# Pre-rinse spray faucet, single hole, two knobs

**Who and why**
- Commercial kitchens rinse dishes before they go into the dishwasher. Staff need warm water at a hand sprayer, which is the only outlet.
- Mid-priced product, 3,000 a year.

**Installation**
- Sheet-metal sink deck, 1 to 3 mm thick. The tap hole is normally 35 mm; sinks with 32 to 37 mm are also found.
- A wall that may be drilled stands 130 mm behind the hole's centre.
- Supply: two M10 x 1 hoses with O-ring tails, which need a 10.2 mm bore, 3.5 mm deep, ahead of the thread.
- At most 1,300 mm above the deck, and 170 mm wide over the knobs.

**Use**
- Parked, the sprayer and its rest leave at least 300 mm free above the deck for pans.
- The sprayer reaches deck level with a pull of no more than 30 N. Let go, it must come to hang at least 200 mm above the deck.
- Sprayer mass: at most 700 g.
- Holding it open takes at most 25 N at 3.5 bar. It can also be left running without a hand on it.
- About 500 squeezes a day.

**Water**
- 1.5 to 5 bar, 10 to 80 °C. Shut at the knobs or at the sprayer, the faucet holds 16 bar.
- 8 to 13 L/min at 4 bar.
- Staff leave the knobs open and shut only the sprayer. Hot and cold must not cross, and nothing may be drawn back into the supply.
- Materials accepted for drinking water.

**Abuse**
- Users tug the hose: 100 N forwards on its fixed end.
- The sprayer is knocked against pans and the sink.

The designer's answer:

## A hose that reaches the sink but never hangs in it

Two demands pull against each other. The sprayer must reach deck level, yet hang 200 mm higher when released. A plain hose long enough for the first fails the second, so its support must give under a pull and then return.

| Choice | Options | Verdict |
|---|---|---|
| Hose support | Rigid gooseneck | A hose that reaches the deck also hangs there |
| | Overhead balancer | Works, but needs its own mounting and a moving line |
| | **Open coil spring round the hose** | Gives, returns and guards the hose |
| Standing up to a 100 N tug | Riser on the deck alone | 100 N x 738 mm = 74 N m; over the 38 mm from stud to front edge, 1.9 kN on thin sheet |
| | **Riser braced to the wall** | The wall takes most of it |
| Knob valves | Ceramic quarter-turn | Needs two separate non-return valves |
| | **Screw valve with its washer on a loose, sprung jumper** | One seat both shuts and checks |
| Sprayer valve | Opens with the flow | At 16 bar a 9 mm throat pushes it open with 102 N |
| | **Opens against the flow** | Pressure helps it shut |

## Coil, riser and brace

The hose nuts are 25 mm across, and the finished hose must pass through the coil. The bore is therefore 26 mm, and with 5.5 mm wire the outside is 37. At a pitch of 16.5 the coil's bending stiffness is 2EIp / (πD(2+ν)) = 1.2 N m². A 4.5 mm wire would have (4.5/5.5)⁴ = 45% of that, and the gun would sag about twice as far. The coil is wound with a more open arch than it shows in use; the weight of gun and hose closes it.

The riser is 18 x 2 mm brass tube, 690 long. The brace holds it 519 mm above the deck, so a tug at 738 mm bends it over only 219 mm: 100 x 219 / 363 mm³ = 60 MPa. With the base held firmly, the brace pulls on the wall with about 160 N.

The clamps and spring seat slide on the riser. Grub screws in captive steel nuts lock them.

## Two taps that are also check valves

The mixer's arms rise 15 degrees. Level arms at the same height would put the 44 mm knobs 6 mm into the deck; tilted, they clear it by about 8.

Each knob turns a spindle that stays at one height. Its left-hand M8 thread draws a hexagonal carrier back by 2.5 mm in two turns. The washer's jumper slides in this carrier, so the knob can press it shut, but only the supply can lift it. With the tap fully open, the check spring holds 0.64 N/mm x 1.9 mm = 1.2 N on a 50 mm² seat, which about 0.25 bar lifts. When the gun shuts, the jumper returns to its seat.

The rim of the jumper's cup meets the seat before the washer is squeezed more than 25%.

## The gun: light squeeze, firm shut

A poppet closes a 9 mm throat. Its return spring presses with 42 N shut and 110 N open. At 3.5 bar the water adds 7 N on the 5 mm pin. The lever's pivot is 11 mm below the pin, and the middle of the hand about 70 mm above the pivot: 117 x 11 / 70 = 18 N. The open spring runs at about 570 MPa, kept low for 500 squeezes a day.

A wire ring swings over the squeezed lever's tip to hold it. Grip and head are nylon, to save mass. A soft bumper takes the knocks.

Twelve 1 mm jets have 9.4 mm². At 4 bar, 0.7 x 9.4 mm² x 28 m/s gives 11 L/min before upstream losses. The hose stems' 6 mm bore has three times the jets' area.

The gun parks almost upright on a prong that enters a socket in the middle of its spray face, so it may be set down turned any way.

## Pieces and processes at 3,000 a year

| Pieces | Material | Process | What it asks |
|---|---|---|---|
| Mixer body | Brass CC754S | Sand cast, machined, polished, chromed | One core; stock on sealing faces |
| Valve body | Brass CW617N | Hot forged, machined, chromed | Draft and round corners, which the model doesn't have yet; holes machined |
| Headworks, fittings, stems, poppet | Brass CW617N | Turned from bar | Thread reliefs, lead-ins for O-rings |
| Riser, handle tube | Brass C260 | Drawn tube, threaded | Fine threads |
| Wall and holder rods | Stainless 304 | Cold-drawn bar | Stock 8 mm |
| Push pin, sleeve nut | Stainless 303 | Turned | Small shoulders |
| Lever | Stainless 304 | Cut blank, pressed to a channel | 1.5 mm sheet, generous bends |
| Support and return springs, ring | Stainless 301 | Coiled or bent | Round wire |
| Check springs; ferrules; horseshoe washer | Stainless 304 | Coiled; cut from tube and crimped; laser-cut | Light wire; thin wall; flat plate |
| Clamps, flange, cradle, spring seat, grip, head | PA6-GF30 | Injection moulded | Cored, drafted; slides for cross holes |
| End guide | PA6 | Injection moulded, tapped | Rounded mouth for the hose |
| Knobs, caps | ABS | Moulded, plated | Even walls |
| Spray face; bumper | Acetal; TPU | Moulded | Face thread cut afterwards |
| Flat seals | EPDM | Die-cut | Stock thickness |

Hose, O-rings, stud, screws, standard nuts, clips and shims are bought.

## Order of assembly

1. Build both headworks, screw them into the body and fit the knobs.
2. Centre the body over the hole, 130 mm from the wall, and clamp it to the deck; add coupling and riser.
3. Slide on holder and brace from above; fix the wall flange; add the spring seat and the hose adapter.
4. Build the gun from the valve outwards. The inlet fitting traps the grip, and the spray face traps the bumper.
5. Crimp the hose ends, thread the hose through coil and end guide, and screw on the gun.
6. Join the hose to the adapter while the coil is held up, then lower the coil into its seat and fit two screws across its end.

## Check against the brief

| Target | Result | Verdict |
|---|---|---|
| 35 mm hole | Pilot 31.5; stud and inlets fit within it | Met |
| 32 to 37 mm holes | Pilot and stud pass a 32; the deck O-ring lies outside the edge of a 37 | Met |
| Deck 1 to 3 mm, wall at 130 mm, M10 x 1 hoses | Stud reaches 33 mm below the foot, where deck, washer and nut need 3 + 4 + 24 = 31; wall rod ends 3 mm short of the wall; ports 10.2 mm wide for 3.5 mm, then M10 x 1 | Met |
| Height 1,300 | About 1,115 parked, 1,200 with the coil unloaded | Met |
| Width 170 | About 150 | Met |
| 300 mm free below | 350 under the cradle | Met |
| Hang 200 mm up; reach with 30 N | Estimated 275 mm and 20 N | To be tested |
| Sprayer 700 g | Estimated 570 g | To be tested |
| Squeeze 25 N | 18 N plus seal friction | To be tested |
| Runs without a hand | Hold-open ring keeps the lever at 17.9 of its 21.8 degrees, the poppet about 2.5 mm open | Met |
| 500 squeezes a day | Spring at 570 MPa | To be tested |
| 1.5 to 5 bar, 10 to 80 °C; 16 bar shut | Mixer chamber wall 1.6 x 12.25 / 3.25 = 6 MPa | To be tested |
| 8 to 13 L/min | 11 before losses | To be tested |
| No crossing or drawback | Check action at each seat | To be tested |
| 100 N tug | Riser 60 MPa; nylon brace parts need a pull test | To be tested |
| Knocks | Soft bumper round the face | To be tested |
| Drinking-water materials | Approvals to be obtained | To be tested |
| Middle price | | Not costed |

A 34 mm pilot would suit the usual hole but not enter those of 32 to 34. The pilot is therefore 31.5 mm across, and the stud stands within the same circle. In a 37 mm hole the body can then sit 3.3 mm off centre, which brings the hole's edge to 18.5 + 3.3 = 21.8 mm from its axis. The deck O-ring starts at 22.25 mm, under a foot 53 mm across. The wide foot adds about 30 g to the casting.

Three weak spots remain:

- **Hose on its barbs.** The rubber is squeezed 32% at the crests, which is high, though only 12% between them. It is drawn so for grip, but stays open: rubber cut there could spray 80 °C water on the user. Pressure and pull tests at 80 °C must settle the crimp before release; a looser one holds less, so if the rubber is cut, the stem's 9 mm crests must be lowered or rounded.
- **Poppet washer.** Only spring and water press it, so its squeeze is an estimated 5 to 8%. Sealing at low pressure needs a test.
- **End guide screws.** They have about 4 mm of thread in nylon. They serve as cross pins and must be tightened only lightly. Whether they then stay in while the coil flexes has to be tested before release.

design.py (build123d, millimetres) builds the pieces and their assembly, and ends with product, the parts list, where each made piece names the folder of its shop programs. Its other words: bodies: what moves as one, the first standing still; joins: how the copies of a body hold; joints: a tree, each at 0 in the pose drawn; after: joints that move first; holds_by: the pair that keeps a setting, or hand, or load; stops: copies that meet at the end of a range; couples: gears, screws, belts and cables; followers: pushed along until they touch; springs: their two ends; order: each copy with the way it comes from, and how far; show: about six seconds of the product at work; stands: false if it is held, hung or bolted down; mounted: what a wall, door or bench holds; along: threaded on before the wire is fixed; slings: cloth or cord fast to two bodies; in_place: wound, tied or threaded where it sits; yearly: how many are made in a year; spec: the ratings, loads, sizes and flows of such a product; turn: leaves its place by turning. Part 1 of 2:

FILE: design.py
"""Pre-rinse spray faucet: two-knob deck mixer, braced riser, hose in a support spring, and lever gun."""

from collections import namedtuple
from itertools import accumulate
from math import acos, cos, radians, sin, tan

from build123d import *


Thread = namedtuple("Thread", "d pitch drill")
G12, G38 = Thread(20.955, 1.814, 19), Thread(16.662, 1.337, 15)  # ISO 228 G1/2 and G3/8
M3, M4, M5, M8 = Thread(3, 0.5, 2.5), Thread(4, 0.7, 3.3), Thread(5, 0.8, 4.2), Thread(8, 1.25, 6.8)
M10, M14, M18, M36 = Thread(10, 1, 9), Thread(14, 1, 13), Thread(18, 1, 17), Thread(36, 1.5, 34.5)

# An O-ring lies on a neck, inside a bore, in a room of this width
Gland = namedtuple("Gland", "neck bore width ring cord")
G12_SEAL, G38_SEAL = Gland(18.2, 21.4, 2.65, 18, 2), Gland(14.6, 17, 2, 14.5, 1.5)
CAP_SEAL, FACE_SEAL = Gland(16.2, 18.6, 2, 16, 1.5), Gland(34, 37.2, 2.65, 34, 2)
SPINDLE_SEAL, PIN_SEAL = Gland(7.6, 10, 2, 7.5, 1.5), Gland(5, 7.4, 2, 5, 1.5)
DECK_SEAL, HANDLE_SEAL = Gland(44.5, 49.5, 1.5, 44, 2), Gland(11.8, 14.2, 2, 11.5, 1.5)
LEAD_IN, NIP = 0.4, 0.3  # the chamfer that an O-ring enters by, and how far a screw presses a valve washer
GASKET, SQUEEZED, RECESS, SOCKET = 2, 1.6, 2.65, 12  # flat washers, free and fitted, in a recess at a socket's floor
FLAT_WASHER = (18.2, 11.5, GASKET)
RIM_WALL, RIM_SHARE = 1, 0.75  # a valve washer's cup, whose rim lands on the seat at this share of the rubber's thickness

# Mixer. Places along an arm count from the body's upright axis.
BODY_D, BODY_H, NECK_D, FOOT_D, FOOT_H = 44, 40, 27, 53, 3
ARM_D, ARM_Z, ARM_RISE, ARM_LEN = 31, 16, 15, 39
SEAT, SEAT_BORE, SEAT_BORE_END, CORE_NECK = 18, 8, 5, 16
INLET_X, INLET_Y, INLET_DEPTH, INLET_BORE, INLET_TOP, OUTLET_DEPTH = 3, 7.5, 12, 7, 23, 14.5
TAIL_BORE, TAIL_SEAT = 10.2, 3.5  # the plain bore for the O-ring of an M10 x 1 tap hose
PILOT_D, PILOT_H, PILOT_FLAT = 31.5, 2.5, -4  # enters tap holes of 32 to 37, and lies in the horseshoe's opening
STUD_X, STUD_IN, STUD_TAP, STUD_LEN, DECK, HORSESHOE_D, HORSESHOE_T, LONG_NUT = -11.75, 12, 14, 45, 2, 52, 4, 24
CARRIER_AF, CARRIER_LEN, CARRIER_TAP, CARRIER_NOSE, WASHER_D, WASHER_T, WASHER_BITE = 14, 21, 13, 9, 12, 3, 0.4
JUMPER_T, JUMPER_LEN, CHECK_D, CHECK_WIRE, CHECK_COILS, CHECK_LEN, CHECK_FREE = 2, 11.5, 11, 0.7, 3, 6, 10
BONNET_AF, BONNET_NOSE, BONNET_HEX, BONNET_ROOF, BONNET_TOP, FLANGE_T = 19, 10, 7.3, 8.6, 15.5, 2
BONNET_BORE, BONNET_KEY, CHIP_ROOM, SPINDLE_COLLAR, END_PLAY = 14.5, CARRIER_AF + 0.2, 16.6, 1.5, 0.2
SPINDLE_GROOVES, THRUST_T, SQUARE, SQUARE_Z, SPINDLE_TOP, SPINDLE_NOSE = (2, 5), 0.5, 7, 10.7, 19.5, 12.6
SCREW_LEN, SCREW_TAP, WASHER_TAP, KNOB_TURN = 8, 7, 6.1, 720
KNOB_D, KNOB_LEN, KNOB_WAIST, FLUTES = 44, 28, 16, 10
KNOB_MOUTH, KNOB_ROOF, KNOB_LEDGE, KNOB_FLOOR, KNOB_WEB, HOOK_D, CAP_SKIRT = 35.5, 18.5, 20.7, 27, 29, 20.8, 3
SEAT_WASHER = (WASHER_D, M3.d, WASHER_T)
INLETS = [(INLET_X, -INLET_Y), (INLET_X, INLET_Y)]
DECK_Z = STUD_LEN - STUD_IN
LIFT = KNOB_TURN / 360 * M8.pitch
JUMPER_AT = SEAT - WASHER_BITE + WASHER_T
CARRIER_AT = JUMPER_AT + JUMPER_T
SPINDLE_AT = ARM_LEN + BONNET_ROOF
CLIP_Z = BONNET_TOP - BONNET_ROOF + THRUST_T + END_PLAY
KNOB_AT = SPINDLE_AT + SPINDLE_TOP - KNOB_FLOOR

# Riser, brace and holder
RISER_D, RISER_LEN, TUBE_WALL = 18, 690, 2
COUPLING_H, COUPLING_AF, ADAPTER_H, ADAPTER_AF, NIPPLE, WATERWAY = 14, 24, 15, 22, 9, 10.2
HOLDER_Z, BRACE_Z, SPRING_Z, WALL_X, CRADLE_X = DECK_Z + 358, DECK_Z + 519, DECK_Z + 584, -130, 111
CLAMP_D, CLAMP_H, HOLDER_NOSE, BRACE_NOSE, CRADLE_D, CRADLE_TIP = 39, 15, 27, 31, 38, 16
WALL_FLANGE_D, WALL_FLANGE_T, WALL_BOSS, WALL_HOLES, WALL_GRUB = 51, 4, 19, 38, 11.5
CUP_D, GUIDE_D, CUP_RIM, CUP_FLOOR, HUB_D, HUB_LEN, GUIDE_HUB, SEAT_GRUB = 42, 46, 12, 2.5, 33, 15, 10, -8
GRUB_LEN, SEAT_GRUB_LEN, GRUB_NUT_AF, GRUB_NUT_T = 10, 6, 8, 2.7
CLAMP_NUT, WALL_NUT, SEAT_NUT = 15, 9, 12.5  # from the axis to the wall that a grub screw's nut bears on
ROD_IN, KNURL_HOLE, WALL_GAP, DIMPLE_D, DIMPLE = 16, 7.95, 3, 5.2, 1
PRONG_X, PRONG_D, PRONG_H, PARK_D, PARK_DEPTH, PARK_FUNNEL, UNHOOK = 20.5, 12, 22.5, 13.5, 21, 2.5, 32
RISER_Z = DECK_Z + BODY_H + COUPLING_H - SOCKET + SQUEEZED
ADAPTER_Z = RISER_Z + RISER_LEN + SQUEEZED - SOCKET + ADAPTER_H
WALL_ROD_LEN = -WALL_X - BRACE_NOSE + ROD_IN - WALL_GAP
HOLDER_ROD_LEN = CRADLE_X - CRADLE_D / 2 - HOLDER_NOSE + 2 * ROD_IN
DIMPLE_Z = WALL_ROD_LEN + WALL_GAP - WALL_GRUB

# Support spring and hose. The coil is drawn as the parked gun holds it; it is wound 41 degrees more open, and carries a released gun 275 above the deck.
COIL_D, COIL_PITCH = 37, 16.5
COIL_WIRE, FLAT_END, KINK_R = 5.5, 180, 12
# Half turns; how far each leans on from the last; and how much of that lean the load gives
ARCH = [(20, 0, 0), (4, -1, 1.7), (16, 0.2, 0.7), (24, 2.7, 0.7), (21, 3.5, 0.3), (1, 0, 0)]
WINDING = [(FLAT_END, 0, 0, 0), (270 - FLAT_END, COIL_PITCH, 0, 0), *[(180, COIL_PITCH, *leans) for n, *leans in ARCH for _ in range(n)],
           (120, COIL_PITCH, 0, 0), (FLAT_END, 0, 0, 0)]  # degrees wound, pitch, lean, and the load's share
WOUND = [0, *accumulate(angle for angle, *_ in WINDING)]
LOCK_ANGLES, FOOT_SCREW, GUIDE_SCREW = (30, FLAT_END), 12, 8  # from the wire's end
HOSE_D, HOSE_BORE = 13, 8
HOSE_SAG, GUIDE_SAG = {32: 1, 40: 3, 48: 5, 56: 6, 64: 6.2, 72: 6.2, 80: 5.5}, 4.7  # off the coil's axis at these half turns, and in the end guide
HOSE_FALL = [(266, 990), (260, 940), (239, 871), (184, 725), (158, 655)]
STEM_FLANGE, STEM_NECK, STEM_LEN, STEM_BORE, BARB_D, CRIMP_D, CRIMP_W = 2, 12.4, 29, 6, 9, 10.4, 2.65
NUT_AF, NUT_FLATS, NUT_THREAD, NUT_CROWN, NUT_BORE = 23, -6, 11, 9, 12.7
FERRULE_D, FERRULE_WALL, FERRULE_LEN = 16, 1.2, 20
COIL_BORE = COIL_D - 2 * COIL_WIRE

# Gun. Its origin is where the handle's axis passes the middle of the valve block; x points to the lever.
GUN_X, GUN_LEAN = 128, 5
BLOCK_REAR, BLOCK_FRONT, BLOCK_W, BLOCK_H = -14, 28, 25, 28
BOSS_D, BOSS_LEN, HEAD_X, SPIGOT_BORE, SPIGOT_END = 18, 15, 7, 11, -11
HANDLE_WALL, HANDLE_THREAD, HANDLE_SOCKET, HANDLE_MOUTH = 2.5, 11.5, 16, 5
VALVE_Z, VALVE_SEAT, THROAT, THROAT_END = 1.5, 4, 9, 12.5
FEED_D, FEED_DEPTH, DRAIN_D, DRAIN_X, PIN_HOLE, GUIDE_BORE = 6.5, 21, 6, 9.3, 5.4, 5.1
CAP_AF, CAP_T, CAP_NOSE, CAP_FLOOR, GUIDE_AF, GUIDE_T, GUIDE_NOSE = 21, 4.5, 8, 3.3, 11, 3, 11
POPPET_D, POPPET_T, PIN_D, PIN_NECK, PIN_STUD, PIN_PLAY, SHIM_T, STROKE = 15, 2, 5, 4, 6, 0.8, 0.5, 3.3
RETURN_D, RETURN_WIRE, RETURN_COILS, RETURN_FREE = 13, 1.9, 4, 19.6
PIVOT_X, PIVOT_Z, PIVOT_D, PIVOT_HOLE, LUG_W, LUG_R = 38.5, -9.5, 6, 6.2, 7.6, 4.5
SLEEVE_LEN, SLEEVE_HEAD, SLEEVE_TAP, SLEEVE_KEY = 11.4, 2, 7.2, 3
LEVER_W, LEVER_T, LEVER_BACK, LEVER_SWING, LEVER_HELD = 11, 1.5, 8.5, 21.8, 17.9
LEVER_SPINE = [(LEVER_BACK, -12), (LEVER_BACK, 25.5), (-1, 52.5), (35.5, 145)]
TOE_X, TOE_Z = BLOCK_FRONT - PIVOT_X, -BLOCK_H / 2 - PIVOT_Z - 0.1  # the open lever rests with its toe under the block's edge
LEVER_EDGE = [(TOE_X - 2, -8.5, 1), (TOE_X - 2, TOE_Z), (TOE_X + 1, TOE_Z, 0.5), (TOE_X + 1, -1.5),
              (0.5, 10.5, 8), (0.5, 24, 30), (-9, 52.5, 48), (28.5, 142.5, 7)]
GRIP_D, GRIP_WAIST, GRIP_LEN, GRIP_RIBS = 23.5, 20.8, 114, 6
GRIP_MOUTH, GRIP_THROAT, PEG_X, PEG_D, PEG_LEN = BOSS_D + 0.7, BOSS_D - 1.3, 11.2, 3, 3
COLLAR_D, COLLAR_T, FITTING_TOP, KEY_AF = 23, 3, 30, 10
RING_WIRE, RING_BEND, RING_HOLE, RING_Z, RING_UP, RING_SWING = 2, 4, 2.3, -3.5, 27, [-36.5, 92]
RING_PATH = [(0, -8.8), (0, -17.5), (28, -7.5), (28, 7.5), (0, 17.5), (0, 8.8)]
HEAD_D, HEAD_LEN, BUMPER_D, BUMPER_CREST, BUMPER_DROP, BUMPER_LIP = 43, 32, 55, -4, 8, 1.3
JETS, JET_D, JET_CIRCLE, FACE_D, FACE_T, FACE_THREAD = 12, 1, 24, 43, 3.5, 8.5
POPPET_WASHER = (POPPET_D - 2 * RIM_WALL, PIN_NECK, GASKET)
CAP_BORE, SLEEVE_BORE, PEG_HOLE = RETURN_D + 1, SLEEVE_KEY + 0.1, (PEG_D + 0.3, PEG_LEN + 0.5)
POPPET_AT = VALVE_SEAT + NIP - GASKET
RETURN_LEN = POPPET_AT - POPPET_T - BLOCK_REAR + CAP_FLOOR
PIN_LEN, PIN_SHOULDER = PIVOT_X + LEVER_BACK - LEVER_T - PIN_PLAY - POPPET_AT, GASKET - NIP + SHIM_T
BOSS_TOP, GRIP_TOP = BLOCK_H / 2 + BOSS_LEN, BLOCK_H / 2 + GRIP_LEN
HANDLE_Z = BOSS_TOP - HANDLE_SOCKET
HANDLE_LEN = GRIP_TOP - HANDLE_Z  # the tube bottoms in the valve body, and the inlet fitting on the grip
GUN_Z = HOLDER_Z + CLAMP_H / 2 + BUMPER_DROP + HEAD_LEN + BLOCK_H / 2 - 1.1  # parked, its bumper's rim rests on the cradle

FLIP, ALONG_X, TO_WALL, TO_VIEWER = Rot(180, 0, 0), Rot(0, 90, 0), Rot(0, -90, 0), Rot(90, 0, 0)
UP = (Align.CENTER, Align.CENTER, Align.MIN)
CUT = Mode.SUBTRACT
ARMS = [Rot(0, 0, turn) * Pos(0, 0, ARM_Z) * Rot(90 - ARM_RISE, 0, 0) for turn in (0, 180)]
MIXER = Pos(0, 0, DECK_Z)
TAPS = [MIXER * arm for arm in ARMS]
VALVE = Pos(0, 0, VALVE_Z) * ALONG_X
GUN = Pos(GUN_X, 0, GUN_Z) * Rot(0, GUN_LEAN, 0)
STEMS = [Pos(0, 0, ADAPTER_Z + NIPPLE + SQUEEZED), GUN * Pos(0, 0, GRIP_TOP + FITTING_TOP + SQUEEZED)]
FERRULE_AT = STEM_FLANGE + NUT_CROWN + 0.5
HOSE_AT = FERRULE_AT + 4
# Two screws in each cup lie across the coil's flat end: one under the next turn, one where the wire rises, so that it neither lifts nor turns
LOCKS = [Rot(0, 0, angle) * Pos(0, 0, COIL_WIRE + M4.d / 2 + 0.05) * ALONG_X for angle in LOCK_ANGLES]


def up(z):
    return Pos(0, 0, z)


def outline(*corners):
    """A face through corners (x, y) or (x, y, radius)."""
    with BuildSketch() as sketch:
        with BuildLine():
            Polyline([c[:2] for c in corners], close=True)
        make_face()
        for x, y, radius in (c for c in corners if len(c) == 3):
            fillet(sketch.vertices().sort_by_distance((x, y))[0], radius)
    return sketch.sketch


def turned(*corners, bore=0):
    """A round body through corners (diameter, z) or (diameter, z, radius), closed along a plain bore or, with None, on itself."""
    ends = [] if bore is None else [(bore, c[1]) for c in (corners[-1], corners[0]) if c[0] != bore]
    with BuildPart() as body:
        with BuildSketch(Plane.XZ):
            add(outline(*[(d / 2, *rest) for d, *rest in (*corners, *ends)]))
        revolve(axis=Axis.Z)
    return body.part


def tube(d, bore, length):
    return turned((d, 0), (d, length), bore=bore)


def relief(thread):
    return 2 if thread.pitch > 1 else 1.3


def nipple(thread, length, seal=None):
    """A male thread under z = 0, with its chamfer, and a relief that may carry an O-ring."""
    neck, width = (seal.neck, seal.width) if seal else (thread.d - 1.4 * thread.pitch, relief(thread))
    lead = 0.65 * thread.pitch
    return turned((neck, 0), (neck, -width), (thread.d, -width), (thread.d, lead - length), (thread.d - 2 * lead, -length))


def drilled(d, depth, point=140):
    return turned((d, 0), (d, -depth), (0, -depth - d / 2 * tan(radians(90 - point / 2))))


def tapped(thread, depth):
    return FLIP * tube(thread.d, 0, depth) + drilled(thread.drill, depth + 1.5 * thread.pitch)


def seal_bore(d, depth):
    """A plain bore under z = 0 for an O-ring, with its lead-in."""
    return turned((d + 2 * LEAD_IN, 0), (d, -LEAD_IN), (d, -depth))


def port(thread, depth, seal=None):
    """A flat-floored tapped hole under z = 0, counterbored for an O-ring."""
    end = 1.5 * thread.pitch - depth
    hole = turned((thread.d, 0), (thread.d, end), (thread.drill, end), (thread.drill, -depth))
    return hole + seal_bore(seal.bore, seal.width) if seal else hole


def socket(thread, depth=SOCKET):
    """A female thread under z = 0 that ends in a recess."""
    return turned((thread.d, 0), (thread.d, RECESS - depth), (thread.d + 0.5, RECESS - depth), (thread.d + 0.5, -depth))


def handle_socket():
    return socket(M14, HANDLE_SOCKET) + seal_bore(HANDLE_SEAL.bore, HANDLE_MOUTH)


def washer_cup(washer, floor):
    """A cup for a valve washer that lies on z = 0."""
    d, _, thickness = washer
    return turned((d, 0), (d, RIM_SHARE * thickness), (d + 2 * RIM_WALL, RIM_SHARE * thickness), (d + 2 * RIM_WALL, -floor))


def flats(across, z0, z1, sides=6):
    """What is milled away round a hexagon or a square."""
    with BuildPart() as waste:
        with BuildSketch(Plane.XY.offset(z0)):
            Circle(across)
            RegularPolygon(across / 2, sides, major_radius=False, mode=CUT)
        extrude(amount=z1 - z0)
    return waste.part


def grub_hole():
    """From a piece's axis to the near side: room for a grub screw."""
    return TO_VIEWER * turned((M5.d + 0.2, 0), (M5.d + 1.4, 60))


def nut_slot(wall, room=GRUB_NUT_T + 0.3):
    """From below: a slot for that screw's square nut, which bears outward on solid plastic"""
    with BuildPart() as slot:
        with BuildSketch(Pos(0, room / 2 - wall, GRUB_NUT_AF / 2 + 0.2)):
            Rectangle(GRUB_NUT_AF + 0.2, room)
        extrude(amount=-2 * GRUB_NUT_AF, taper=-0.6)
    return slot.part


def rod_hole(mouth):
    """The seat for a knurled end of the holder rod."""
    return up(mouth - ROD_IN) * tube(KNURL_HOLE, 0, 50)


def cored(outer, inner, depth, *bosses):
    """A drafted ring pocket above z = 0 that leaves a radial boss standing at each (width, angle, from height)"""
    with BuildPart() as pocket:
        add(turned((inner, 0), (outer, 0), (outer - 0.04 * depth, depth, 0.8), (inner + 0.04 * depth, depth, 0.8), bore=None))
        for width, angle, z in bosses:
            with BuildSketch(Plane.YZ.rotated((0, 0, angle))):
                add(outline((-width / 2, z), (width / 2, z), (width / 2 + 0.3, depth), (-width / 2 - 0.3, depth)))
            extrude(amount=outer, mode=CUT)
    return pocket.part


def mixer_outside():
    with BuildPart() as body:
        add(turned((BODY_D, 0), (BODY_D, 20, 14), (NECK_D, 33, 5), (NECK_D, BODY_H)))
        for arm in ARMS:
            add(arm * turned((ARM_D, 5), (ARM_D, ARM_LEN)))
            fillet(body.edges(Select.NEW), 3)
        add(turned((FOOT_D, 0), (FOOT_D, FOOT_H, 1.5), (BODY_D - 2, FOOT_H + 6)))  # carries the deck O-ring outside a tap hole of 37
    return body.part


def mixer_core():
    """A chamber over each seat, and the gallery that joins them under the outlet"""
    with BuildPart() as core:
        for arm in ARMS:
            with BuildSketch(Plane(arm).offset(1.5)):
                with Locations((0, 9)):
                    SlotOverall(10, 5)
            extrude(amount=SEAT + 3)
            add(arm * turned((0, SEAT + 1.1), (24.5, SEAT + 1.6, 2), (24.5, 27, 2), (CORE_NECK, 30)))
    return core.part


def make_mixer_body():
    with BuildPart() as body:
        add(mixer_outside())
        with BuildSketch():
            Circle(PILOT_D / 2)
            split(bisect_by=Plane.YZ.offset(PILOT_FLAT))
        extrude(amount=-PILOT_H)
        add(mixer_core(), mode=CUT)
        with Locations(*ARMS):
            add(up(ARM_LEN) * port(G12, ARM_LEN - SEAT, G12_SEAL), mode=CUT)
            add(up(SEAT) * drilled(SEAT_BORE, SEAT - SEAT_BORE_END), mode=CUT)
        add(up(BODY_H) * port(G12, OUTLET_DEPTH, G12_SEAL), mode=CUT)
        with Locations(*[Pos(x, y, -PILOT_H) * FLIP for x, y in INLETS]):
            add([seal_bore(TAIL_BORE, TAIL_SEAT), tapped(M10, INLET_DEPTH), drilled(INLET_BORE, INLET_TOP)], mode=CUT)
        add(Pos(STUD_X, 0, 0) * FLIP * tapped(M8, STUD_TAP), mode=CUT)
        add(tube(DECK_SEAL.bore, DECK_SEAL.neck, DECK_SEAL.width), mode=CUT)
    return body.part


def make_horseshoe():
    x, y = PILOT_FLAT - 1, PILOT_D / 2 + 0.5
    with BuildPart() as washer:
        with BuildSketch():
            Circle(HORSESHOE_D / 2)
            with Locations((STUD_X, 0)):
                Circle(4.25, mode=CUT)
            add(outline((HORSESHOE_D, -y), (x, -y, 2), (x, y, 2), (HORSESHOE_D, y)), mode=CUT)
        extrude(amount=HORSESHOE_T)
    return washer.part


def make_bonnet():
    with BuildPart() as bonnet:
        add(turned((25, 0), (25, FLANGE_T), (21.5, FLANGE_T), (21.5, 10), (19, 11), (16, 11), (16, BONNET_TOP)))
        add(nipple(G12, BONNET_NOSE, G12_SEAL))
        add(turned((BONNET_BORE, -BONNET_NOSE), (BONNET_BORE, BONNET_ROOF), (SPINDLE_SEAL.bore + 2 * LEAD_IN, BONNET_ROOF),
                   (SPINDLE_SEAL.bore, BONNET_ROOF + 0.7), (SPINDLE_SEAL.bore, BONNET_TOP)), mode=CUT)
        with BuildSketch(Plane.XY.offset(-BONNET_NOSE)):
            RegularPolygon(BONNET_KEY / 2, 6, major_radius=False)
        extrude(amount=BONNET_NOSE + BONNET_HEX, mode=CUT)
        add(turned((CHIP_ROOM, BONNET_HEX), (CHIP_ROOM, BONNET_ROOF)), mode=CUT)
        add(flats(BONNET_AF, FLANGE_T, BONNET_TOP), mode=CUT)
    return bonnet.part


def make_spindle():  # left-hand thread
    d = SPINDLE_SEAL.bore - 0.06
    with BuildPart() as spindle:
        add(turned((14, -SPINDLE_COLLAR), (14, 0), (d, 0), (d, SQUARE_Z - 0.4), (9.5, SQUARE_Z), (9.5, SPINDLE_TOP - 0.5), (8.5, SPINDLE_TOP)))
        add(up(-SPINDLE_COLLAR) * nipple(M8, SPINDLE_NOSE - SPINDLE_COLLAR))
        with Locations(*[(0, 0, z - SPINDLE_SEAL.width / 2) for z in SPINDLE_GROOVES]):
            add(tube(d + 2, SPINDLE_SEAL.neck, SPINDLE_SEAL.width), mode=CUT)
        add(up(CLIP_Z) * tube(d + 2, 8, 1.05), mode=CUT)  # for a DIN 6799 clip
        add(flats(SQUARE, SQUARE_Z, SPINDLE_TOP, 4), mode=CUT)
        add(up(SPINDLE_TOP) * tapped(M3, SCREW_TAP), mode=CUT)
    return spindle.part

def make_carrier():
    with BuildPart() as carrier:
        with BuildSketch(Plane.XY.offset(CHECK_LEN)):
            RegularPolygon(CARRIER_AF / 2, 6, major_radius=False)
        extrude(amount=CARRIER_LEN - CHECK_LEN)
        Cylinder(CARRIER_NOSE / 2, CHECK_LEN, align=UP)
        Hole(M8.drill / 2)
        add(up(CARRIER_LEN) * tapped(M8, CARRIER_TAP), mode=CUT)
    return carrier.part


def make_jumper():
    """The non-return valve: it slides in the carrier, which screws it shut, but only the supply's pressure lifts it against its spring"""
    stem = M8.drill - 0.2
    with BuildPart() as jumper:
        add(FLIP * washer_cup(SEAT_WASHER, JUMPER_T))
        add(turned((stem, 0), (stem, JUMPER_LEN - 0.5), (stem - 1, JUMPER_LEN)))
        add(FLIP * tapped(M3, WASHER_TAP), mode=CUT)
    return jumper.part

def make_check_spring():
    return tube(CHECK_D, CHECK_D - 2 * CHECK_WIRE, CHECK_LEN)


def make_knob():
    with BuildPart() as knob:
        add(turned((32, 0), (KNOB_D - 0.3, 9, 12), (KNOB_D, KNOB_WAIST), (KNOB_D - 1, KNOB_LEN - 3, 8), (40, KNOB_LEN)))
        with PolarLocations(KNOB_D / 2 + 4.5, FLUTES):
            add(turned((13.4, 0), (12.6, KNOB_WAIST), (13.8, KNOB_LEN)), mode=CUT)
        # Hollow over the bonnet from below, and round that tower from above
        add(turned((28, 0), (23.8, 3), (23.2, KNOB_ROOF, 0.6), (0, KNOB_ROOF)), mode=CUT)
        add(turned((KNOB_MOUTH, KNOB_LEN), (34.8, 9, 3), (30.5, 4, 0.8), (27.6, 4, 0.8), (27, KNOB_LEDGE, 2)), mode=CUT)
        add(turned((15.8, KNOB_LEDGE), (15.2, KNOB_LEDGE + 0.6), (14.9, KNOB_WEB, 1)))
        with BuildSketch(Plane.XY.offset(KNOB_ROOF)):
            Circle(HOOK_D / 2)
            Circle(8, mode=CUT)
            Rectangle(HOOK_D + 1, 5.6, mode=Mode.INTERSECT)
        extrude(amount=KNOB_LEDGE - KNOB_ROOF, mode=CUT)
        with BuildSketch(Plane.XY.offset(KNOB_FLOOR)):
            RegularPolygon(SQUARE / 2 + 0.08, 4, major_radius=False)
        extrude(amount=KNOB_ROOF - KNOB_FLOOR - 1, taper=-0.6, mode=CUT)
        Hole(1.7)
    return knob.part


def make_knob_cap():
    hook, skirt = KNOB_ROOF - KNOB_LEN, KNOB_MOUTH - 0.2
    with BuildPart() as cap:
        # Two legs snap through the knob's windows, with sloped hooks that let the cap be prised off
        add(turned((18.1, 4.5), (22.1, 4.5), (HOOK_D + 1.1, -CAP_SKIRT), (HOOK_D - 0.2, -5), (HOOK_D - 0.2, hook),
                   (HOOK_D + 1, hook - 0.35), (HOOK_D - 0.6, hook - 2.5), (18.7, hook - 2.5), bore=None))
        with BuildSketch(Plane.YZ):
            Trapezoid(5.8, KNOB_LEN, 89, rotation=180)
        extrude(amount=HOOK_D, both=True, mode=Mode.INTERSECT)
        add(turned((0, 6), (26, 5.5, 14), (39.5, 1.2), (39.6, 0), (skirt, 0), (skirt - 0.3, -CAP_SKIRT),
                   (32.4, -CAP_SKIRT), (32.2, 0.8, 1), (25, 3.5, 10), (0, 4)))
    return cap.part


def make_coupling():
    with BuildPart() as coupling:
        add(turned((NECK_D, 0), (NECK_D, COUPLING_H - 1), (COUPLING_AF - 0.5, COUPLING_H)))
        add(nipple(G12, NIPPLE, G12_SEAL))
        add(up(COUPLING_H) * socket(M18), mode=CUT)
        add(flats(COUPLING_AF, FLANGE_T, COUPLING_H), mode=CUT)
        Hole(WATERWAY / 2)
    return coupling.part


def make_adapter():
    with BuildPart() as adapter:
        add(turned((24, 0), (24, ADAPTER_H - 1), (ADAPTER_AF - 0.5, ADAPTER_H)))
        add(nipple(G12, NIPPLE))
        add(up(ADAPTER_H) * socket(M18), mode=CUT)
        add(flats(ADAPTER_AF, 0, ADAPTER_H), mode=CUT)
        Hole(WATERWAY / 2)
    return adapter.part


def clamp(nose, turn, hole):
    """A collar on the riser, with a nose and a hole for the rod at this angle, and a grub screw at the near side."""
    h, rod = CLAMP_H / 2, Rot(0, 0, turn) * ALONG_X
    with BuildPart() as collar:
        add(turned((RISER_D + 0.35, -h), (CLAMP_D - 0.5, -h, 1.5), (CLAMP_D, 0), (CLAMP_D - 0.5, h, 3), (RISER_D + 0.35, h), (RISER_D + 0.2, 0), bore=None))
        add(rod * turned((14.6, 15), (14.6, 22, 20), (13, nose)))
        add(up(-h) * cored(CLAMP_D - 5.6, RISER_D + 5, CLAMP_H - 2.5, (14, turn, 0), (13, -90, 1.5)), mode=CUT)
        add([rod * hole, grub_hole(), nut_slot(CLAMP_NUT)], mode=CUT)
    return collar.part


def make_holder_clamp():
    return clamp(HOLDER_NOSE, 0, rod_hole(HOLDER_NOSE))


def make_brace_clamp():
    return clamp(BRACE_NOSE, 180, tube(M8.d, 0, BRACE_NOSE))


def make_wall_flange():
    with BuildPart() as flange:
        add(turned((8.6, 0), (WALL_FLANGE_D, 0), (WALL_FLANGE_D - 0.3, WALL_FLANGE_T, 2), (26, WALL_FLANGE_T, 1.5),
                   (25, WALL_BOSS, 2.5), (8.2, WALL_BOSS), bore=None))
        add(cored(20.6, 13.2, WALL_BOSS - 2.5, (11.5, -90, 6)), mode=CUT)
        with GridLocations(0, WALL_HOLES, 1, 2):
            add(turned((4.5, 0), (4.6, 1.8), (9, WALL_FLANGE_T)), mode=CUT)
        with Locations(up(WALL_GRUB)):
            add([grub_hole(), nut_slot(WALL_NUT)], mode=CUT)
    return flange.part


def make_wall_rod():
    with BuildPart() as rod:
        Cylinder(M8.d / 2, WALL_ROD_LEN, align=UP)
        add(up(DIMPLE_Z) * TO_VIEWER * up(M8.d / 2) * drilled(DIMPLE_D, DIMPLE, 118), mode=CUT)  # takes the grub screw's tip
    return rod.part


def make_holder_rod():  # both ends are knurled
    with BuildPart() as rod:
        Cylinder(M8.d / 2, HOLDER_ROD_LEN, align=UP)
        chamfer(rod.edges().filter_by(GeomType.CIRCLE), 0.5)
    return rod.part


def make_cradle():
    h, r, wall = CLAMP_H / 2, CRADLE_D / 2, 3
    flank = acos((r - CRADLE_TIP / 2) / PRONG_X)
    with BuildPart() as cradle:
        with BuildSketch() as plan:
            Circle(r)
            add(outline((r * cos(flank), r * sin(flank)), (r * cos(flank), -r * sin(flank)), (r / cos(flank), 0, CRADLE_TIP / 2)))
        extrude(amount=h, both=True, taper=1.5)
        fillet(cradle.faces().filter_by(Axis.Z).edges(), 1.2)
        with BuildSketch(Plane.XY.offset(-h)) as pockets:
            offset(plan.sketch, -wall)
            Rectangle(2 * CRADLE_D, wall - 0.5, mode=CUT)
            with Locations((-r, 0)):
                Rectangle(2 * (ROD_IN + wall), M8.d + 2 * wall - 1, mode=CUT)
            with Locations((PRONG_X, 0)):
                Circle(PRONG_D / 2 + 0.5, mode=CUT)
            fillet(pockets.vertices(), 1)
        extrude(amount=CLAMP_H - wall, taper=1, mode=CUT)
        # The hook's prong, on which the gun parks with the socket in its spray face
        with Locations((PRONG_X, 0, h)):
            add(turned((PRONG_D + 1, 0), (PRONG_D + 0.2, 1), (PRONG_D - 0.2, PRONG_H - 3.5, 1), (3, PRONG_H, 2)))
            add(turned((PRONG_D - 3.5, -CLAMP_H), (PRONG_D - 5.5, PRONG_H - 3.5, 2)), mode=CUT)
        add(TO_WALL * rod_hole(r), mode=CUT)
    return cradle.part


def spring_cup(d, hub, *inside):
    """A cup for the coil's flat end, on a hub; the inside runs from the floor to the hub's end."""
    return turned((HUB_D - 1, -hub, 1.5), (HUB_D, -CUP_FLOOR), (d - 0.5, -CUP_FLOOR, 1.5), (d, CUP_RIM),
                  (COIL_D + 0.7, CUP_RIM), (COIL_D + 0.4, 0, 1), *inside, bore=None)


def seat_moulding():
    with BuildPart() as seat:
        add(spring_cup(CUP_D, HUB_LEN, (COIL_BORE - 0.4, 0, 1), (COIL_BORE - 0.8, CUP_RIM, 1),
                       (RISER_D + 0.5, CUP_RIM), (RISER_D + 0.2, 0), (RISER_D + 0.5, -HUB_LEN, 1)))
        add(up(-HUB_LEN) * cored(27.6, 22.6, HUB_LEN - CUP_FLOOR, (13, -90, 0)), mode=CUT)
        with Locations(up(SEAT_GRUB)):
            add([grub_hole(), nut_slot(SEAT_NUT, SEAT_NUT / 2)], mode=CUT)
    return seat.part


def with_locks(cup):
    with BuildPart() as tapped_cup:
        add(cup)
        with Locations(*LOCKS):
            Cylinder(M4.d / 2, GUIDE_D, align=UP, mode=CUT)
    return tapped_cup.part


def make_spring_seat():
    return with_locks(seat_moulding())


def guide_moulding():
    """Its bore passes the nuts of a finished hose, and is rounded where the hose runs out."""
    return spring_cup(GUIDE_D, GUIDE_HUB, (COIL_BORE - 0.2, 0, 1), (COIL_BORE + 0.2, -GUIDE_HUB, 1.3))


def make_end_guide():
    return with_locks(guide_moulding())


def coil_places():
    """The coil's axis at the start of each stretch of the winding, and at its end; x points into the arch."""
    places = [Location()]
    for k, (angle, pitch, lean, _) in enumerate(WINDING):
        kink = Pos((KINK_R if k % 2 else -KINK_R) * radians(abs(lean)) / 2, 0, 0)
        places.append(places[-1] * up(pitch * angle / 360) * kink * Rot(0, lean, 0) * kink)
    return places


def make_support_spring():
    wire, spans = Pos((COIL_D - COIL_WIRE) / 2, 0, 0), 15
    points = [(place * Rot(0, 0, start + a) * up(pitch * a / 360) * wire).position
              for place, start, (angle, pitch, *_) in zip(coil_places(), WOUND, WINDING) for a in range(30, angle + 1, 30 if pitch else 15)]
    path = Spline(wire.position, *points)
    with BuildPart() as spring:
        with BuildSketch(Plane(path @ 0, z_dir=path % 0)):
            Circle(COIL_WIRE / 2)
        sweep(path=Wire([path.trim(k / spans, (k + 1) / spans) for k in range(spans)]), is_frenet=True)
    return spring.part


COIL = [up(SPRING_Z + COIL_WIRE / 2) * place for place in coil_places()]
END_GUIDE = COIL[-1] * up(COIL_WIRE / 2) * Rot(0, 0, WOUND[-1]) * FLIP


def make_hose():
    (a, b), (d, c) = [[(stem * up(z)).position for z in (HOSE_AT, FERRULE_AT + FERRULE_LEN + 2)] for stem in STEMS]
    arch = [(COIL[k] * Pos(sag, 0, 0)).position for k, sag in HOSE_SAG.items()]
    mouth = (COIL[-1] * Pos(GUIDE_SAG, 0, (COIL_WIRE + GUIDE_HUB) / 2)).position
    with BuildPart() as hose:
        with BuildLine():
            Line(a, b)
            Spline(b, *arch, mouth, *[(x, 0, DECK_Z + z) for x, z in HOSE_FALL], c, tangents=(b - a, d - c))
            Line(c, d)
        with BuildSketch(Plane(a)):
            Circle(HOSE_D / 2)
            Circle(HOSE_BORE / 2, mode=CUT)
        sweep()
    return hose.part


def make_hose_stem():
    barbs = [corner for z in range(STEM_LEN - 12, STEM_LEN, 4) for corner in ((HOSE_BORE, z), (BARB_D, z), (BARB_D, z + 0.7), (HOSE_BORE, z + 2.7))]
    groove = [(STEM_NECK, FERRULE_AT), (CRIMP_D, FERRULE_AT), (CRIMP_D, FERRULE_AT + CRIMP_W), (STEM_NECK, FERRULE_AT + CRIMP_W)]
    return turned((18.4, 0), (18.4, STEM_FLANGE), (STEM_NECK, STEM_FLANGE), *groove, (STEM_NECK, HOSE_AT),
                  (HOSE_BORE, HOSE_AT), *barbs, (HOSE_BORE, STEM_LEN), bore=STEM_BORE)


def make_ferrule():
    """As crimped: locked in the groove behind the stem's collar, closed on the hose, and flared at its mouth."""
    t, mouth = 2 * FERRULE_WALL, FERRULE_D - 2 * FERRULE_WALL
    sleeve = [(STEM_NECK, FERRULE_LEN - 4), (mouth, FERRULE_LEN - 2), (mouth, FERRULE_LEN)]
    return turned((CRIMP_D, 0), (CRIMP_D + t, 0), (CRIMP_D + t, CRIMP_W - 1.4), (STEM_NECK + t, CRIMP_W - 0.4), *[(d + t, z) for d, z in sleeve],
                  *sleeve[::-1], (STEM_NECK, CRIMP_W), (CRIMP_D, CRIMP_W), bore=None)


def make_union_nut():
    with BuildPart() as nut:
        add(turned((24, -NUT_THREAD), (25, 0.5 - NUT_THREAD), (25, 3), (17, NUT_CROWN), bore=NUT_BORE))
        add(up(-NUT_THREAD) * FLIP * socket(G12, NUT_THREAD), mode=CUT)
        add(flats(NUT_AF, NUT_FLATS, NUT_CROWN), mode=CUT)
    return nut.part


def make_inlet_fitting():
    neck = FITTING_TOP - NIPPLE
    with BuildPart() as fitting:
        add(turned((BOSS_D, -BOSS_LEN), (BOSS_D, 0), (COLLAR_D, 0), (COLLAR_D, COLLAR_T), (17, COLLAR_T), (17, neck),
                   (G12.d, neck), (G12.d, FITTING_TOP - 1.2), (G12.d - 2.4, FITTING_TOP), bore=WATERWAY))
        add(up(-BOSS_LEN) * FLIP * handle_socket(), mode=CUT)
        with BuildSketch(Plane.XY.offset(FITTING_TOP)):  # for a hexagon key
            RegularPolygon(KEY_AF / 2, 6, major_radius=False)
        extrude(amount=-NIPPLE, mode=CUT)
    return fitting.part


def make_handle_tube():
    """An O-ring behind each thread seals in a plain bore, however far the tube is screwed in"""
    end = HANDLE_THREAD + HANDLE_SEAL.width
    with BuildPart() as handle:
        add(turned((M14.d, end), (M14.d, HANDLE_LEN - end)))
        with Locations(up(end), up(HANDLE_LEN - end) * FLIP):
            add(nipple(M14, end, HANDLE_SEAL))
        Hole(M14.d / 2 - HANDLE_WALL)
    return handle.part


def make_grip():
    step = (GRIP_LEN - 9) / GRIP_RIBS / 2
    ribs = [(GRIP_D + 0.6, k * step, 22) if k % 2 else (GRIP_WAIST, k * step) for k in range(1, 2 * GRIP_RIBS + 1)]
    with BuildPart() as grip:
        add(turned((GRIP_MOUTH, 0), (GRIP_WAIST + 1, 0), *ribs, (GRIP_D, GRIP_LEN - 7.5), (GRIP_D, GRIP_LEN),
                   (GRIP_MOUTH, GRIP_LEN), (GRIP_THROAT, GRIP_LEN / 2), bore=None))
        add(Pos(PEG_X, 0, 0) * turned((PEG_D, -PEG_LEN, 0.5), (PEG_D, 2 * PEG_LEN, 1.2)))  # keys it to the valve body
        with BuildSketch(Plane.XZ):
            with Locations((0, GRIP_LEN + RING_Z)):
                Circle(RING_HOLE / 2)
        extrude(amount=GRIP_D, both=True, mode=CUT)
    return grip.part


def make_valve_body():
    with BuildPart() as body:
        with Locations((BLOCK_REAR, 0, 0)):
            Box(BLOCK_FRONT - BLOCK_REAR, BLOCK_W, BLOCK_H, align=(Align.MIN, Align.CENTER, Align.CENTER))
        with BuildSketch(Plane.XZ):
            SlotCenterPoint((BLOCK_FRONT, PIVOT_Z), (PIVOT_X, PIVOT_Z), 2 * LUG_R)
            with Locations((PIVOT_X, PIVOT_Z)):
                Circle(PIVOT_D / 2, mode=CUT)
        extrude(amount=LUG_W / 2, both=True)
        Cylinder(BOSS_D / 2, BOSS_TOP, align=UP)
        add(Pos(HEAD_X, 0, -BLOCK_H / 2) * nipple(G38, NIPPLE, G38_SEAL))
        # The cross bore: chamber, seat, throat and the pin's seal
        with Locations(VALVE):
            add(up(BLOCK_REAR) * FLIP * port(M18, VALVE_SEAT - BLOCK_REAR, CAP_SEAL), mode=CUT)
            add(FLIP * drilled(THROAT, THROAT_END), mode=CUT)
            add(tube(PIN_HOLE, 0, BLOCK_FRONT), mode=CUT)
            add(up(BLOCK_FRONT) * FLIP * tube(PIN_SEAL.bore, 0, GUIDE_NOSE + PIN_SEAL.width), mode=CUT)
            add(up(BLOCK_FRONT) * port(M10, GUIDE_NOSE), mode=CUT)
        # From the handle into the chamber, and from the throat into the head
        add([up(BOSS_TOP) * hole for hole in (handle_socket(), drilled(FEED_D, FEED_DEPTH))], mode=CUT)
        add(Pos(HEAD_X, 0, SPIGOT_END) * FLIP * tube(SPIGOT_BORE, 0, BLOCK_H), mode=CUT)
        add(Pos(DRAIN_X, 0, SPIGOT_END) * FLIP * drilled(DRAIN_D, -SPIGOT_END), mode=CUT)
        add(Pos(PEG_X, 0, BLOCK_H / 2) * drilled(*PEG_HOLE, 118), mode=CUT)
    return body.part


def make_valve_cap():
    with BuildPart() as cap:
        add(turned((23, 0), (23, CAP_T - 0.8), (CAP_AF - 0.5, CAP_T)))
        add(nipple(M18, CAP_NOSE, CAP_SEAL))
        add(up(-CAP_NOSE) * tube(CAP_BORE, 0, CAP_NOSE + CAP_FLOOR), mode=CUT)
        add(flats(CAP_AF, 0, CAP_T), mode=CUT)
    return cap.part


def make_poppet():
    with BuildPart() as poppet:
        add(washer_cup(POPPET_WASHER, POPPET_T))
        add(turned((8, 0), (8, -10), (6, -11)))
        add(tapped(M3, SCREW_TAP), mode=CUT)
    return poppet.part


def make_return_spring():
    return tube(RETURN_D, RETURN_D - 2 * RETURN_WIRE, RETURN_LEN)


def make_push_pin():
    """Its neck bottoms on the poppet, and its shoulder holds the washer under a shim"""
    with BuildPart() as pin:
        add(turned((PIN_NECK, 0), (PIN_NECK, PIN_SHOULDER), (PIN_D, PIN_SHOULDER), (PIN_D, PIN_LEN, 2.4)))
        add(nipple(M3, PIN_STUD))
    return pin.part


def make_pin_guide():
    with BuildPart() as guide:
        add(turned((12, 0), (12, GUIDE_T - 0.5), (GUIDE_AF - 0.5, GUIDE_T)))
        add(up(0.2 - GUIDE_NOSE) * tube(8.7, 0, 2.8))
        add(nipple(M10, GUIDE_NOSE - 3))
        add(flats(GUIDE_AF, 0, GUIDE_T), mode=CUT)
        Hole(GUIDE_BORE / 2)
    return guide.part

def lever_form(inset):
    """The lever's rounded back, carried along its spine: the outside, or with inset the inside."""
    with BuildPart() as form:
        with BuildLine(Plane.XZ):
            FilletPolyline(LEVER_SPINE, radius=40)
        half, corner = LEVER_W / 2 - inset, 3 * LEVER_T - inset
        with BuildSketch(Plane((LEVER_BACK, 0, LEVER_SPINE[0][1]))):
            add(outline((-24 - inset, -half), (-inset, -half, corner), (-inset, half, corner), (-24 - inset, half)))
        sweep()
    return form.part


def make_lever():
    with BuildPart() as lever:
        add(lever_form(0))
        add(lever_form(LEVER_T), mode=CUT)
        with BuildSketch(Plane.XZ):
            add(outline(*LEVER_EDGE, (42, 137), (42, -1)))
            Circle(PIVOT_HOLE / 2, mode=CUT)
        extrude(amount=LEVER_W, both=True, mode=Mode.INTERSECT)
    return lever.part

def make_sleeve_nut():
    with BuildPart() as nut:
        add(turned((PIVOT_D - 0.06, -SLEEVE_LEN), (PIVOT_D - 0.06, 0), (8, 0), (8, SLEEVE_HEAD, 1.2), bore=SLEEVE_BORE))
        add(up(-SLEEVE_LEN) * FLIP * tapped(M4, SLEEVE_TAP), mode=CUT)
        with BuildSketch():
            RegularPolygon(SLEEVE_KEY / 2, 6, major_radius=False)
        extrude(amount=SLEEVE_HEAD, mode=CUT)
    return nut.part


def make_ring():
    with BuildPart() as ring:
        with BuildLine():
            FilletPolyline(RING_PATH, radius=RING_BEND)
        with BuildSketch(Plane(RING_PATH[0], z_dir=(0, -1, 0))):
            Circle(RING_WIRE / 2)
        sweep()
    return ring.part


def make_head():
    end = FACE_THREAD - HEAD_LEN
    mouth = [(M36.d + 0.4, end + 2), (M36.d + 0.4, end), (M36.d, end), (M36.d, -HEAD_LEN)]
    with BuildPart() as head:
        add(turned((21.5, 0), (25, -4.5, 10), (HEAD_D - 0.4, -20, 20), (HEAD_D, -HEAD_LEN)))
        add(turned((G38.d, 0), (G38.d, 1 - NIPPLE), (21, 0.8 - NIPPLE, 2), (M36.drill - 1, end + 2), *mouth), mode=CUT)
        add([seal_bore(G38_SEAL.bore, G38_SEAL.width), up(-HEAD_LEN) * FLIP * seal_bore(FACE_SEAL.bore, FACE_SEAL.width)], mode=CUT)
    return head.part


def make_spray_face():
    floor = FACE_T - PARK_DEPTH
    with BuildPart() as face:
        add(turned((39, 0), (39, BUMPER_LIP), (FACE_D - 0.2, BUMPER_LIP), (FACE_D, FACE_T)))
        add(nipple(M36, FACE_THREAD, FACE_SEAL))
        add(turned((30.4, -FACE_THREAD), (30, 0.5, 1)), mode=CUT)
        # A hollow tower spreads the water to the jets, and is the socket for the cradle's prong
        add(turned((PARK_D + 7, 0.5), (PARK_D + 5, -0.5), (PARK_D + 4.4, floor - 2.3, 3)))
        add(turned((PARK_D + 2 * PARK_FUNNEL, FACE_T), (PARK_D, FACE_T - PARK_FUNNEL), (PARK_D - 0.4, floor, 1)), mode=CUT)
        with PolarLocations(JET_CIRCLE / 2, JETS, 180 / JETS):
            add(turned((1.8, 0.5), (JET_D, FACE_T)), mode=CUT)
        with PolarLocations(17, 2, 90):  # for a pin spanner
            add(turned((3, 1.7), (3.1, FACE_T)), mode=CUT)
    return face.part


def make_bumper():
    grip, lip = HEAD_D - 1, -BUMPER_LIP - 0.2
    with BuildPart() as bumper:
        add(turned((grip, 8), (51, 8, 2.5), (BUMPER_D, BUMPER_CREST, 6), (BUMPER_D - 0.15, -BUMPER_DROP, 1), (48.5, -BUMPER_DROP), (48, -FACE_T),
                   (FACE_D + 0.4, -FACE_T), (FACE_D + 0.2, lip), (39.4, lip), (39.4, 0), (grip - 0.2, 0), bore=None))
    return bumper.part


# Bought standard parts


def make_o_ring(seal):
    with BuildPart() as ring:
        Torus((seal.ring + seal.cord) / 2, seal.cord / 2)
    return ring.part


def make_pan_screw():
    with BuildPart() as screw:
        add(turned((3, -SCREW_LEN), (3, 0), (5.6, 0), (5.6, 2.4, 1.2)))
        with Locations(*[up(2.4) * Rot(0, 0, a) for a in (0, 90)]):
            Box(3, 0.7, 3, mode=CUT)
    return screw.part


def make_socket_screw(d, length, key, head=0, high=0):
    with BuildPart() as screw:
        add(turned((0.8 * d, -length), (d, 0.6 - length), (d, 0), *([(head, 0), (head, high, 0.8 * high)] if head else [])))
        with BuildSketch(Plane.XY.offset(high)):
            RegularPolygon(key / 2, 6, major_radius=False)
        extrude(amount=-2, mode=CUT)
    return screw.part


def make_square_nut():
    with BuildPart() as nut:
        Box(GRUB_NUT_AF, GRUB_NUT_AF, GRUB_NUT_T, align=UP)
        Hole(M5.d / 2)
    return nut.part


def make_clip():
    with BuildPart() as clip:
        add(tube(16, 8, 1))
        Box(8, 6.6, 3, align=(Align.MIN, Align.CENTER, Align.CENTER), mode=CUT)
    return clip.part


def make_long_nut():
    return tube(15, M8.d, LONG_NUT) - flats(13, 0, LONG_NUT)


HOLDER_ROD, WALL_ROD = up(HOLDER_Z) * ALONG_X * up(HOLDER_NOSE), up(BRACE_Z) * TO_WALL * up(BRACE_NOSE)
CRADLE = Pos(CRADLE_X, 0, HOLDER_Z)
WALL = Pos(WALL_X, 0, BRACE_Z) * ALONG_X
BORE = GUN * VALVE
PIVOT = GUN * Pos(PIVOT_X, 0, PIVOT_Z)
RING = GUN * up(GRIP_TOP + RING_Z)
HEAD = GUN * Pos(HEAD_X, 0, -BLOCK_H / 2)
CLAMP_GRUBS = [up(z) * TO_VIEWER for z in (HOLDER_Z, BRACE_Z)]
FLANGE_GRUB, CUP_GRUB = WALL * up(WALL_GRUB) * TO_VIEWER, up(SPRING_Z + SEAT_GRUB) * TO_VIEWER
GRUB_NUTS = [*[place * up(CLAMP_NUT) for place in CLAMP_GRUBS], FLANGE_GRUB * up(WALL_NUT), CUP_GRUB * up(SEAT_NUT)]
GRUB_TIPS = [*[place * up(RISER_D / 2) for place in CLAMP_GRUBS], FLANGE_GRUB * up(M8.d / 2 - DIMPLE - 0.4)]
HANDLE_ENDS = [GUN * up(HANDLE_Z), GUN * up(GRIP_TOP) * FLIP]

if __name__ == "__main__":
    bonnet, spindle, carrier, knob, knob_cap = make_bonnet(), make_spindle(), make_carrier(), make_knob(), make_knob_cap()
    stem, ferrule, union_nut, pan_screw = make_hose_stem(), make_ferrule(), make_union_nut(), make_pan_screw()
    give = (GASKET - SQUEEZED) / 2
    assembly = Compound(children=[
        MIXER * make_mixer_body(),  # Mixer body-1
        MIXER * up(DECK_SEAL.width - DECK_SEAL.cord / 2) * make_o_ring(DECK_SEAL),  # Deck O-ring-1
        MIXER * Pos(STUD_X, 0, STUD_IN) * turned((M8.d, 0), (M8.d, -STUD_LEN)),  # Stud-1
        MIXER * up(-DECK - HORSESHOE_T) * make_horseshoe(),  # Horseshoe washer-1
        MIXER * Pos(STUD_X, 0, -DECK - HORSESHOE_T) * FLIP * make_long_nut(),  # Long nut-1
        *[arm * up(ARM_LEN) * bonnet for arm in TAPS],  # Bonnet
        *[place * up(-G12_SEAL.width / 2) * make_o_ring(G12_SEAL) for place in (*[arm * up(ARM_LEN) for arm in TAPS], MIXER * up(BODY_H))],  # Body O-ring
        *[arm * up(SPINDLE_AT) * spindle for arm in TAPS],  # Spindle
        *[arm * up(SPINDLE_AT + z) * make_o_ring(SPINDLE_SEAL) for arm in TAPS for z in SPINDLE_GROOVES],  # Spindle O-ring
        *[arm * up(ARM_LEN + BONNET_TOP) * tube(16, SPINDLE_SEAL.bore, THRUST_T) for arm in TAPS],  # Thrust washer
        *[arm * up(SPINDLE_AT + CLIP_Z) * make_clip() for arm in TAPS],  # Clip
        *[arm * up(CARRIER_AT) * carrier for arm in TAPS],  # Carrier
        *[arm * up(CARRIER_AT) * make_check_spring() for arm in TAPS],  # Check spring
        *[arm * up(JUMPER_AT) * make_jumper() for arm in TAPS],  # Jumper
        *[arm * up(JUMPER_AT - WASHER_T) * tube(*SEAT_WASHER) for arm in TAPS],  # Seat washer
        *[arm * up(JUMPER_AT - WASHER_T + NIP) * FLIP * pan_screw for arm in TAPS],  # Washer screw
        *[arm * up(KNOB_AT) * knob for arm in TAPS],  # Knob
        *[arm * up(KNOB_AT + KNOB_WEB) * pan_screw for arm in TAPS],  # Knob screw
        *[arm * up(KNOB_AT + KNOB_LEN) * knob_cap for arm in TAPS],  # Knob cap
        MIXER * up(BODY_H) * make_coupling(),  # Coupling-1
        up(RISER_Z) * tube(RISER_D, RISER_D - 2 * TUBE_WALL, RISER_LEN),  # Riser-1
        up(ADAPTER_Z) * FLIP * make_adapter(),  # Hose adapter-1
        *[place * up(give - GASKET) * tube(*FLAT_WASHER) for place in (up(RISER_Z), up(RISER_Z + RISER_LEN + SQUEEZED), *STEMS)],  # Flat washer
        up(HOLDER_Z) * make_holder_clamp(),  # Holder clamp-1
        up(BRACE_Z) * make_brace_clamp(),  # Brace clamp-1
        *[place * FLIP * make_square_nut() for place in GRUB_NUTS],  # Grub nut
        *[place * up(GRUB_LEN) * make_socket_screw(M5.d, GRUB_LEN, 2.5) for place in GRUB_TIPS],  # Grub screw
        CUP_GRUB * up(RISER_D / 2 + SEAT_GRUB_LEN) * make_socket_screw(M5.d, SEAT_GRUB_LEN, 2.5),  # Seat screw-1
        WALL_ROD * up(-ROD_IN) * make_wall_rod(),  # Wall rod-1
        WALL * make_wall_flange(),  # Wall flange-1
        HOLDER_ROD * up(-ROD_IN) * make_holder_rod(),  # Holder rod-1
        CRADLE * make_cradle(),  # Cradle-1
        up(SPRING_Z) * make_spring_seat(),  # Spring seat-1
        COIL[0] * make_support_spring(),  # Support spring-1
        END_GUIDE * make_end_guide(),  # End guide-1
        *[up(SPRING_Z) * lock * up(RISER_D / 2 + FOOT_SCREW) * make_socket_screw(M4.d, FOOT_SCREW, 2) for lock in LOCKS],  # Foot screw
        *[END_GUIDE * lock * up(GUIDE_D / 2) * make_socket_screw(M4.d, GUIDE_SCREW, 2.5, 7.6, 2.2) for lock in LOCKS],  # Guide screw
        Location() * make_hose(),  # Hose-1
        *[place * stem for place in STEMS],  # Hose stem
        *[place * up(FERRULE_AT) * ferrule for place in STEMS],  # Ferrule
        *[place * up(STEM_FLANGE) * union_nut for place in STEMS],  # Union nut
        GUN * up(GRIP_TOP) * make_inlet_fitting(),  # Inlet fitting-1
        HANDLE_ENDS[0] * make_handle_tube(),  # Handle tube-1
        *[end * up(HANDLE_THREAD + HANDLE_SEAL.width / 2) * make_o_ring(HANDLE_SEAL) for end in HANDLE_ENDS],  # Handle O-ring
        GUN * up(BLOCK_H / 2) * make_grip(),  # Grip-1
        GUN * make_valve_body(),  # Valve body-1
        BORE * up(BLOCK_REAR) * FLIP * make_valve_cap(),  # Valve cap-1
        BORE * up(BLOCK_REAR + CAP_SEAL.width / 2) * make_o_ring(CAP_SEAL),  # Cap O-ring-1
        BORE * up(BLOCK_REAR - CAP_FLOOR) * make_return_spring(),  # Return spring-1
        BORE * up(POPPET_AT) * make_poppet(),  # Poppet-1
        BORE * up(POPPET_AT) * tube(*POPPET_WASHER),  # Poppet washer-1
        BORE * up(VALVE_SEAT) * tube(8, PIN_NECK, SHIM_T),  # Poppet shim-1
        BORE * up(POPPET_AT) * make_push_pin(),  # Push pin-1
        BORE * up(BLOCK_FRONT - GUIDE_NOSE - PIN_SEAL.width / 2) * make_o_ring(PIN_SEAL),  # Pin O-ring-1
        BORE * up(BLOCK_FRONT) * make_pin_guide(),  # Pin guide-1
        PIVOT * make_lever(),  # Lever-1
        PIVOT * TO_VIEWER * up(SLEEVE_LEN / 2) * make_sleeve_nut(),  # Sleeve nut-1
        PIVOT * Rot(-90, 0, 0) * up(SLEEVE_LEN / 2) * make_socket_screw(4, 6, 2.5, 7.6, 2.2),  # Pivot screw-1
        RING * Rot(0, -RING_UP, 0) * make_ring(),  # Hold-open ring-1
        HEAD * make_head(),  # Head-1
        HEAD * up(-G38_SEAL.width / 2) * make_o_ring(G38_SEAL),  # Head O-ring-1
        HEAD * up(-HEAD_LEN) * make_bumper(),  # Bumper-1
        HEAD * up(FACE_SEAL.width / 2 - HEAD_LEN) * make_o_ring(FACE_SEAL),  # Face O-ring-1
        HEAD * up(-HEAD_LEN) * FLIP * make_spray_face(),  # Spray face-1
    ])


MALE, FEMALE = True, False
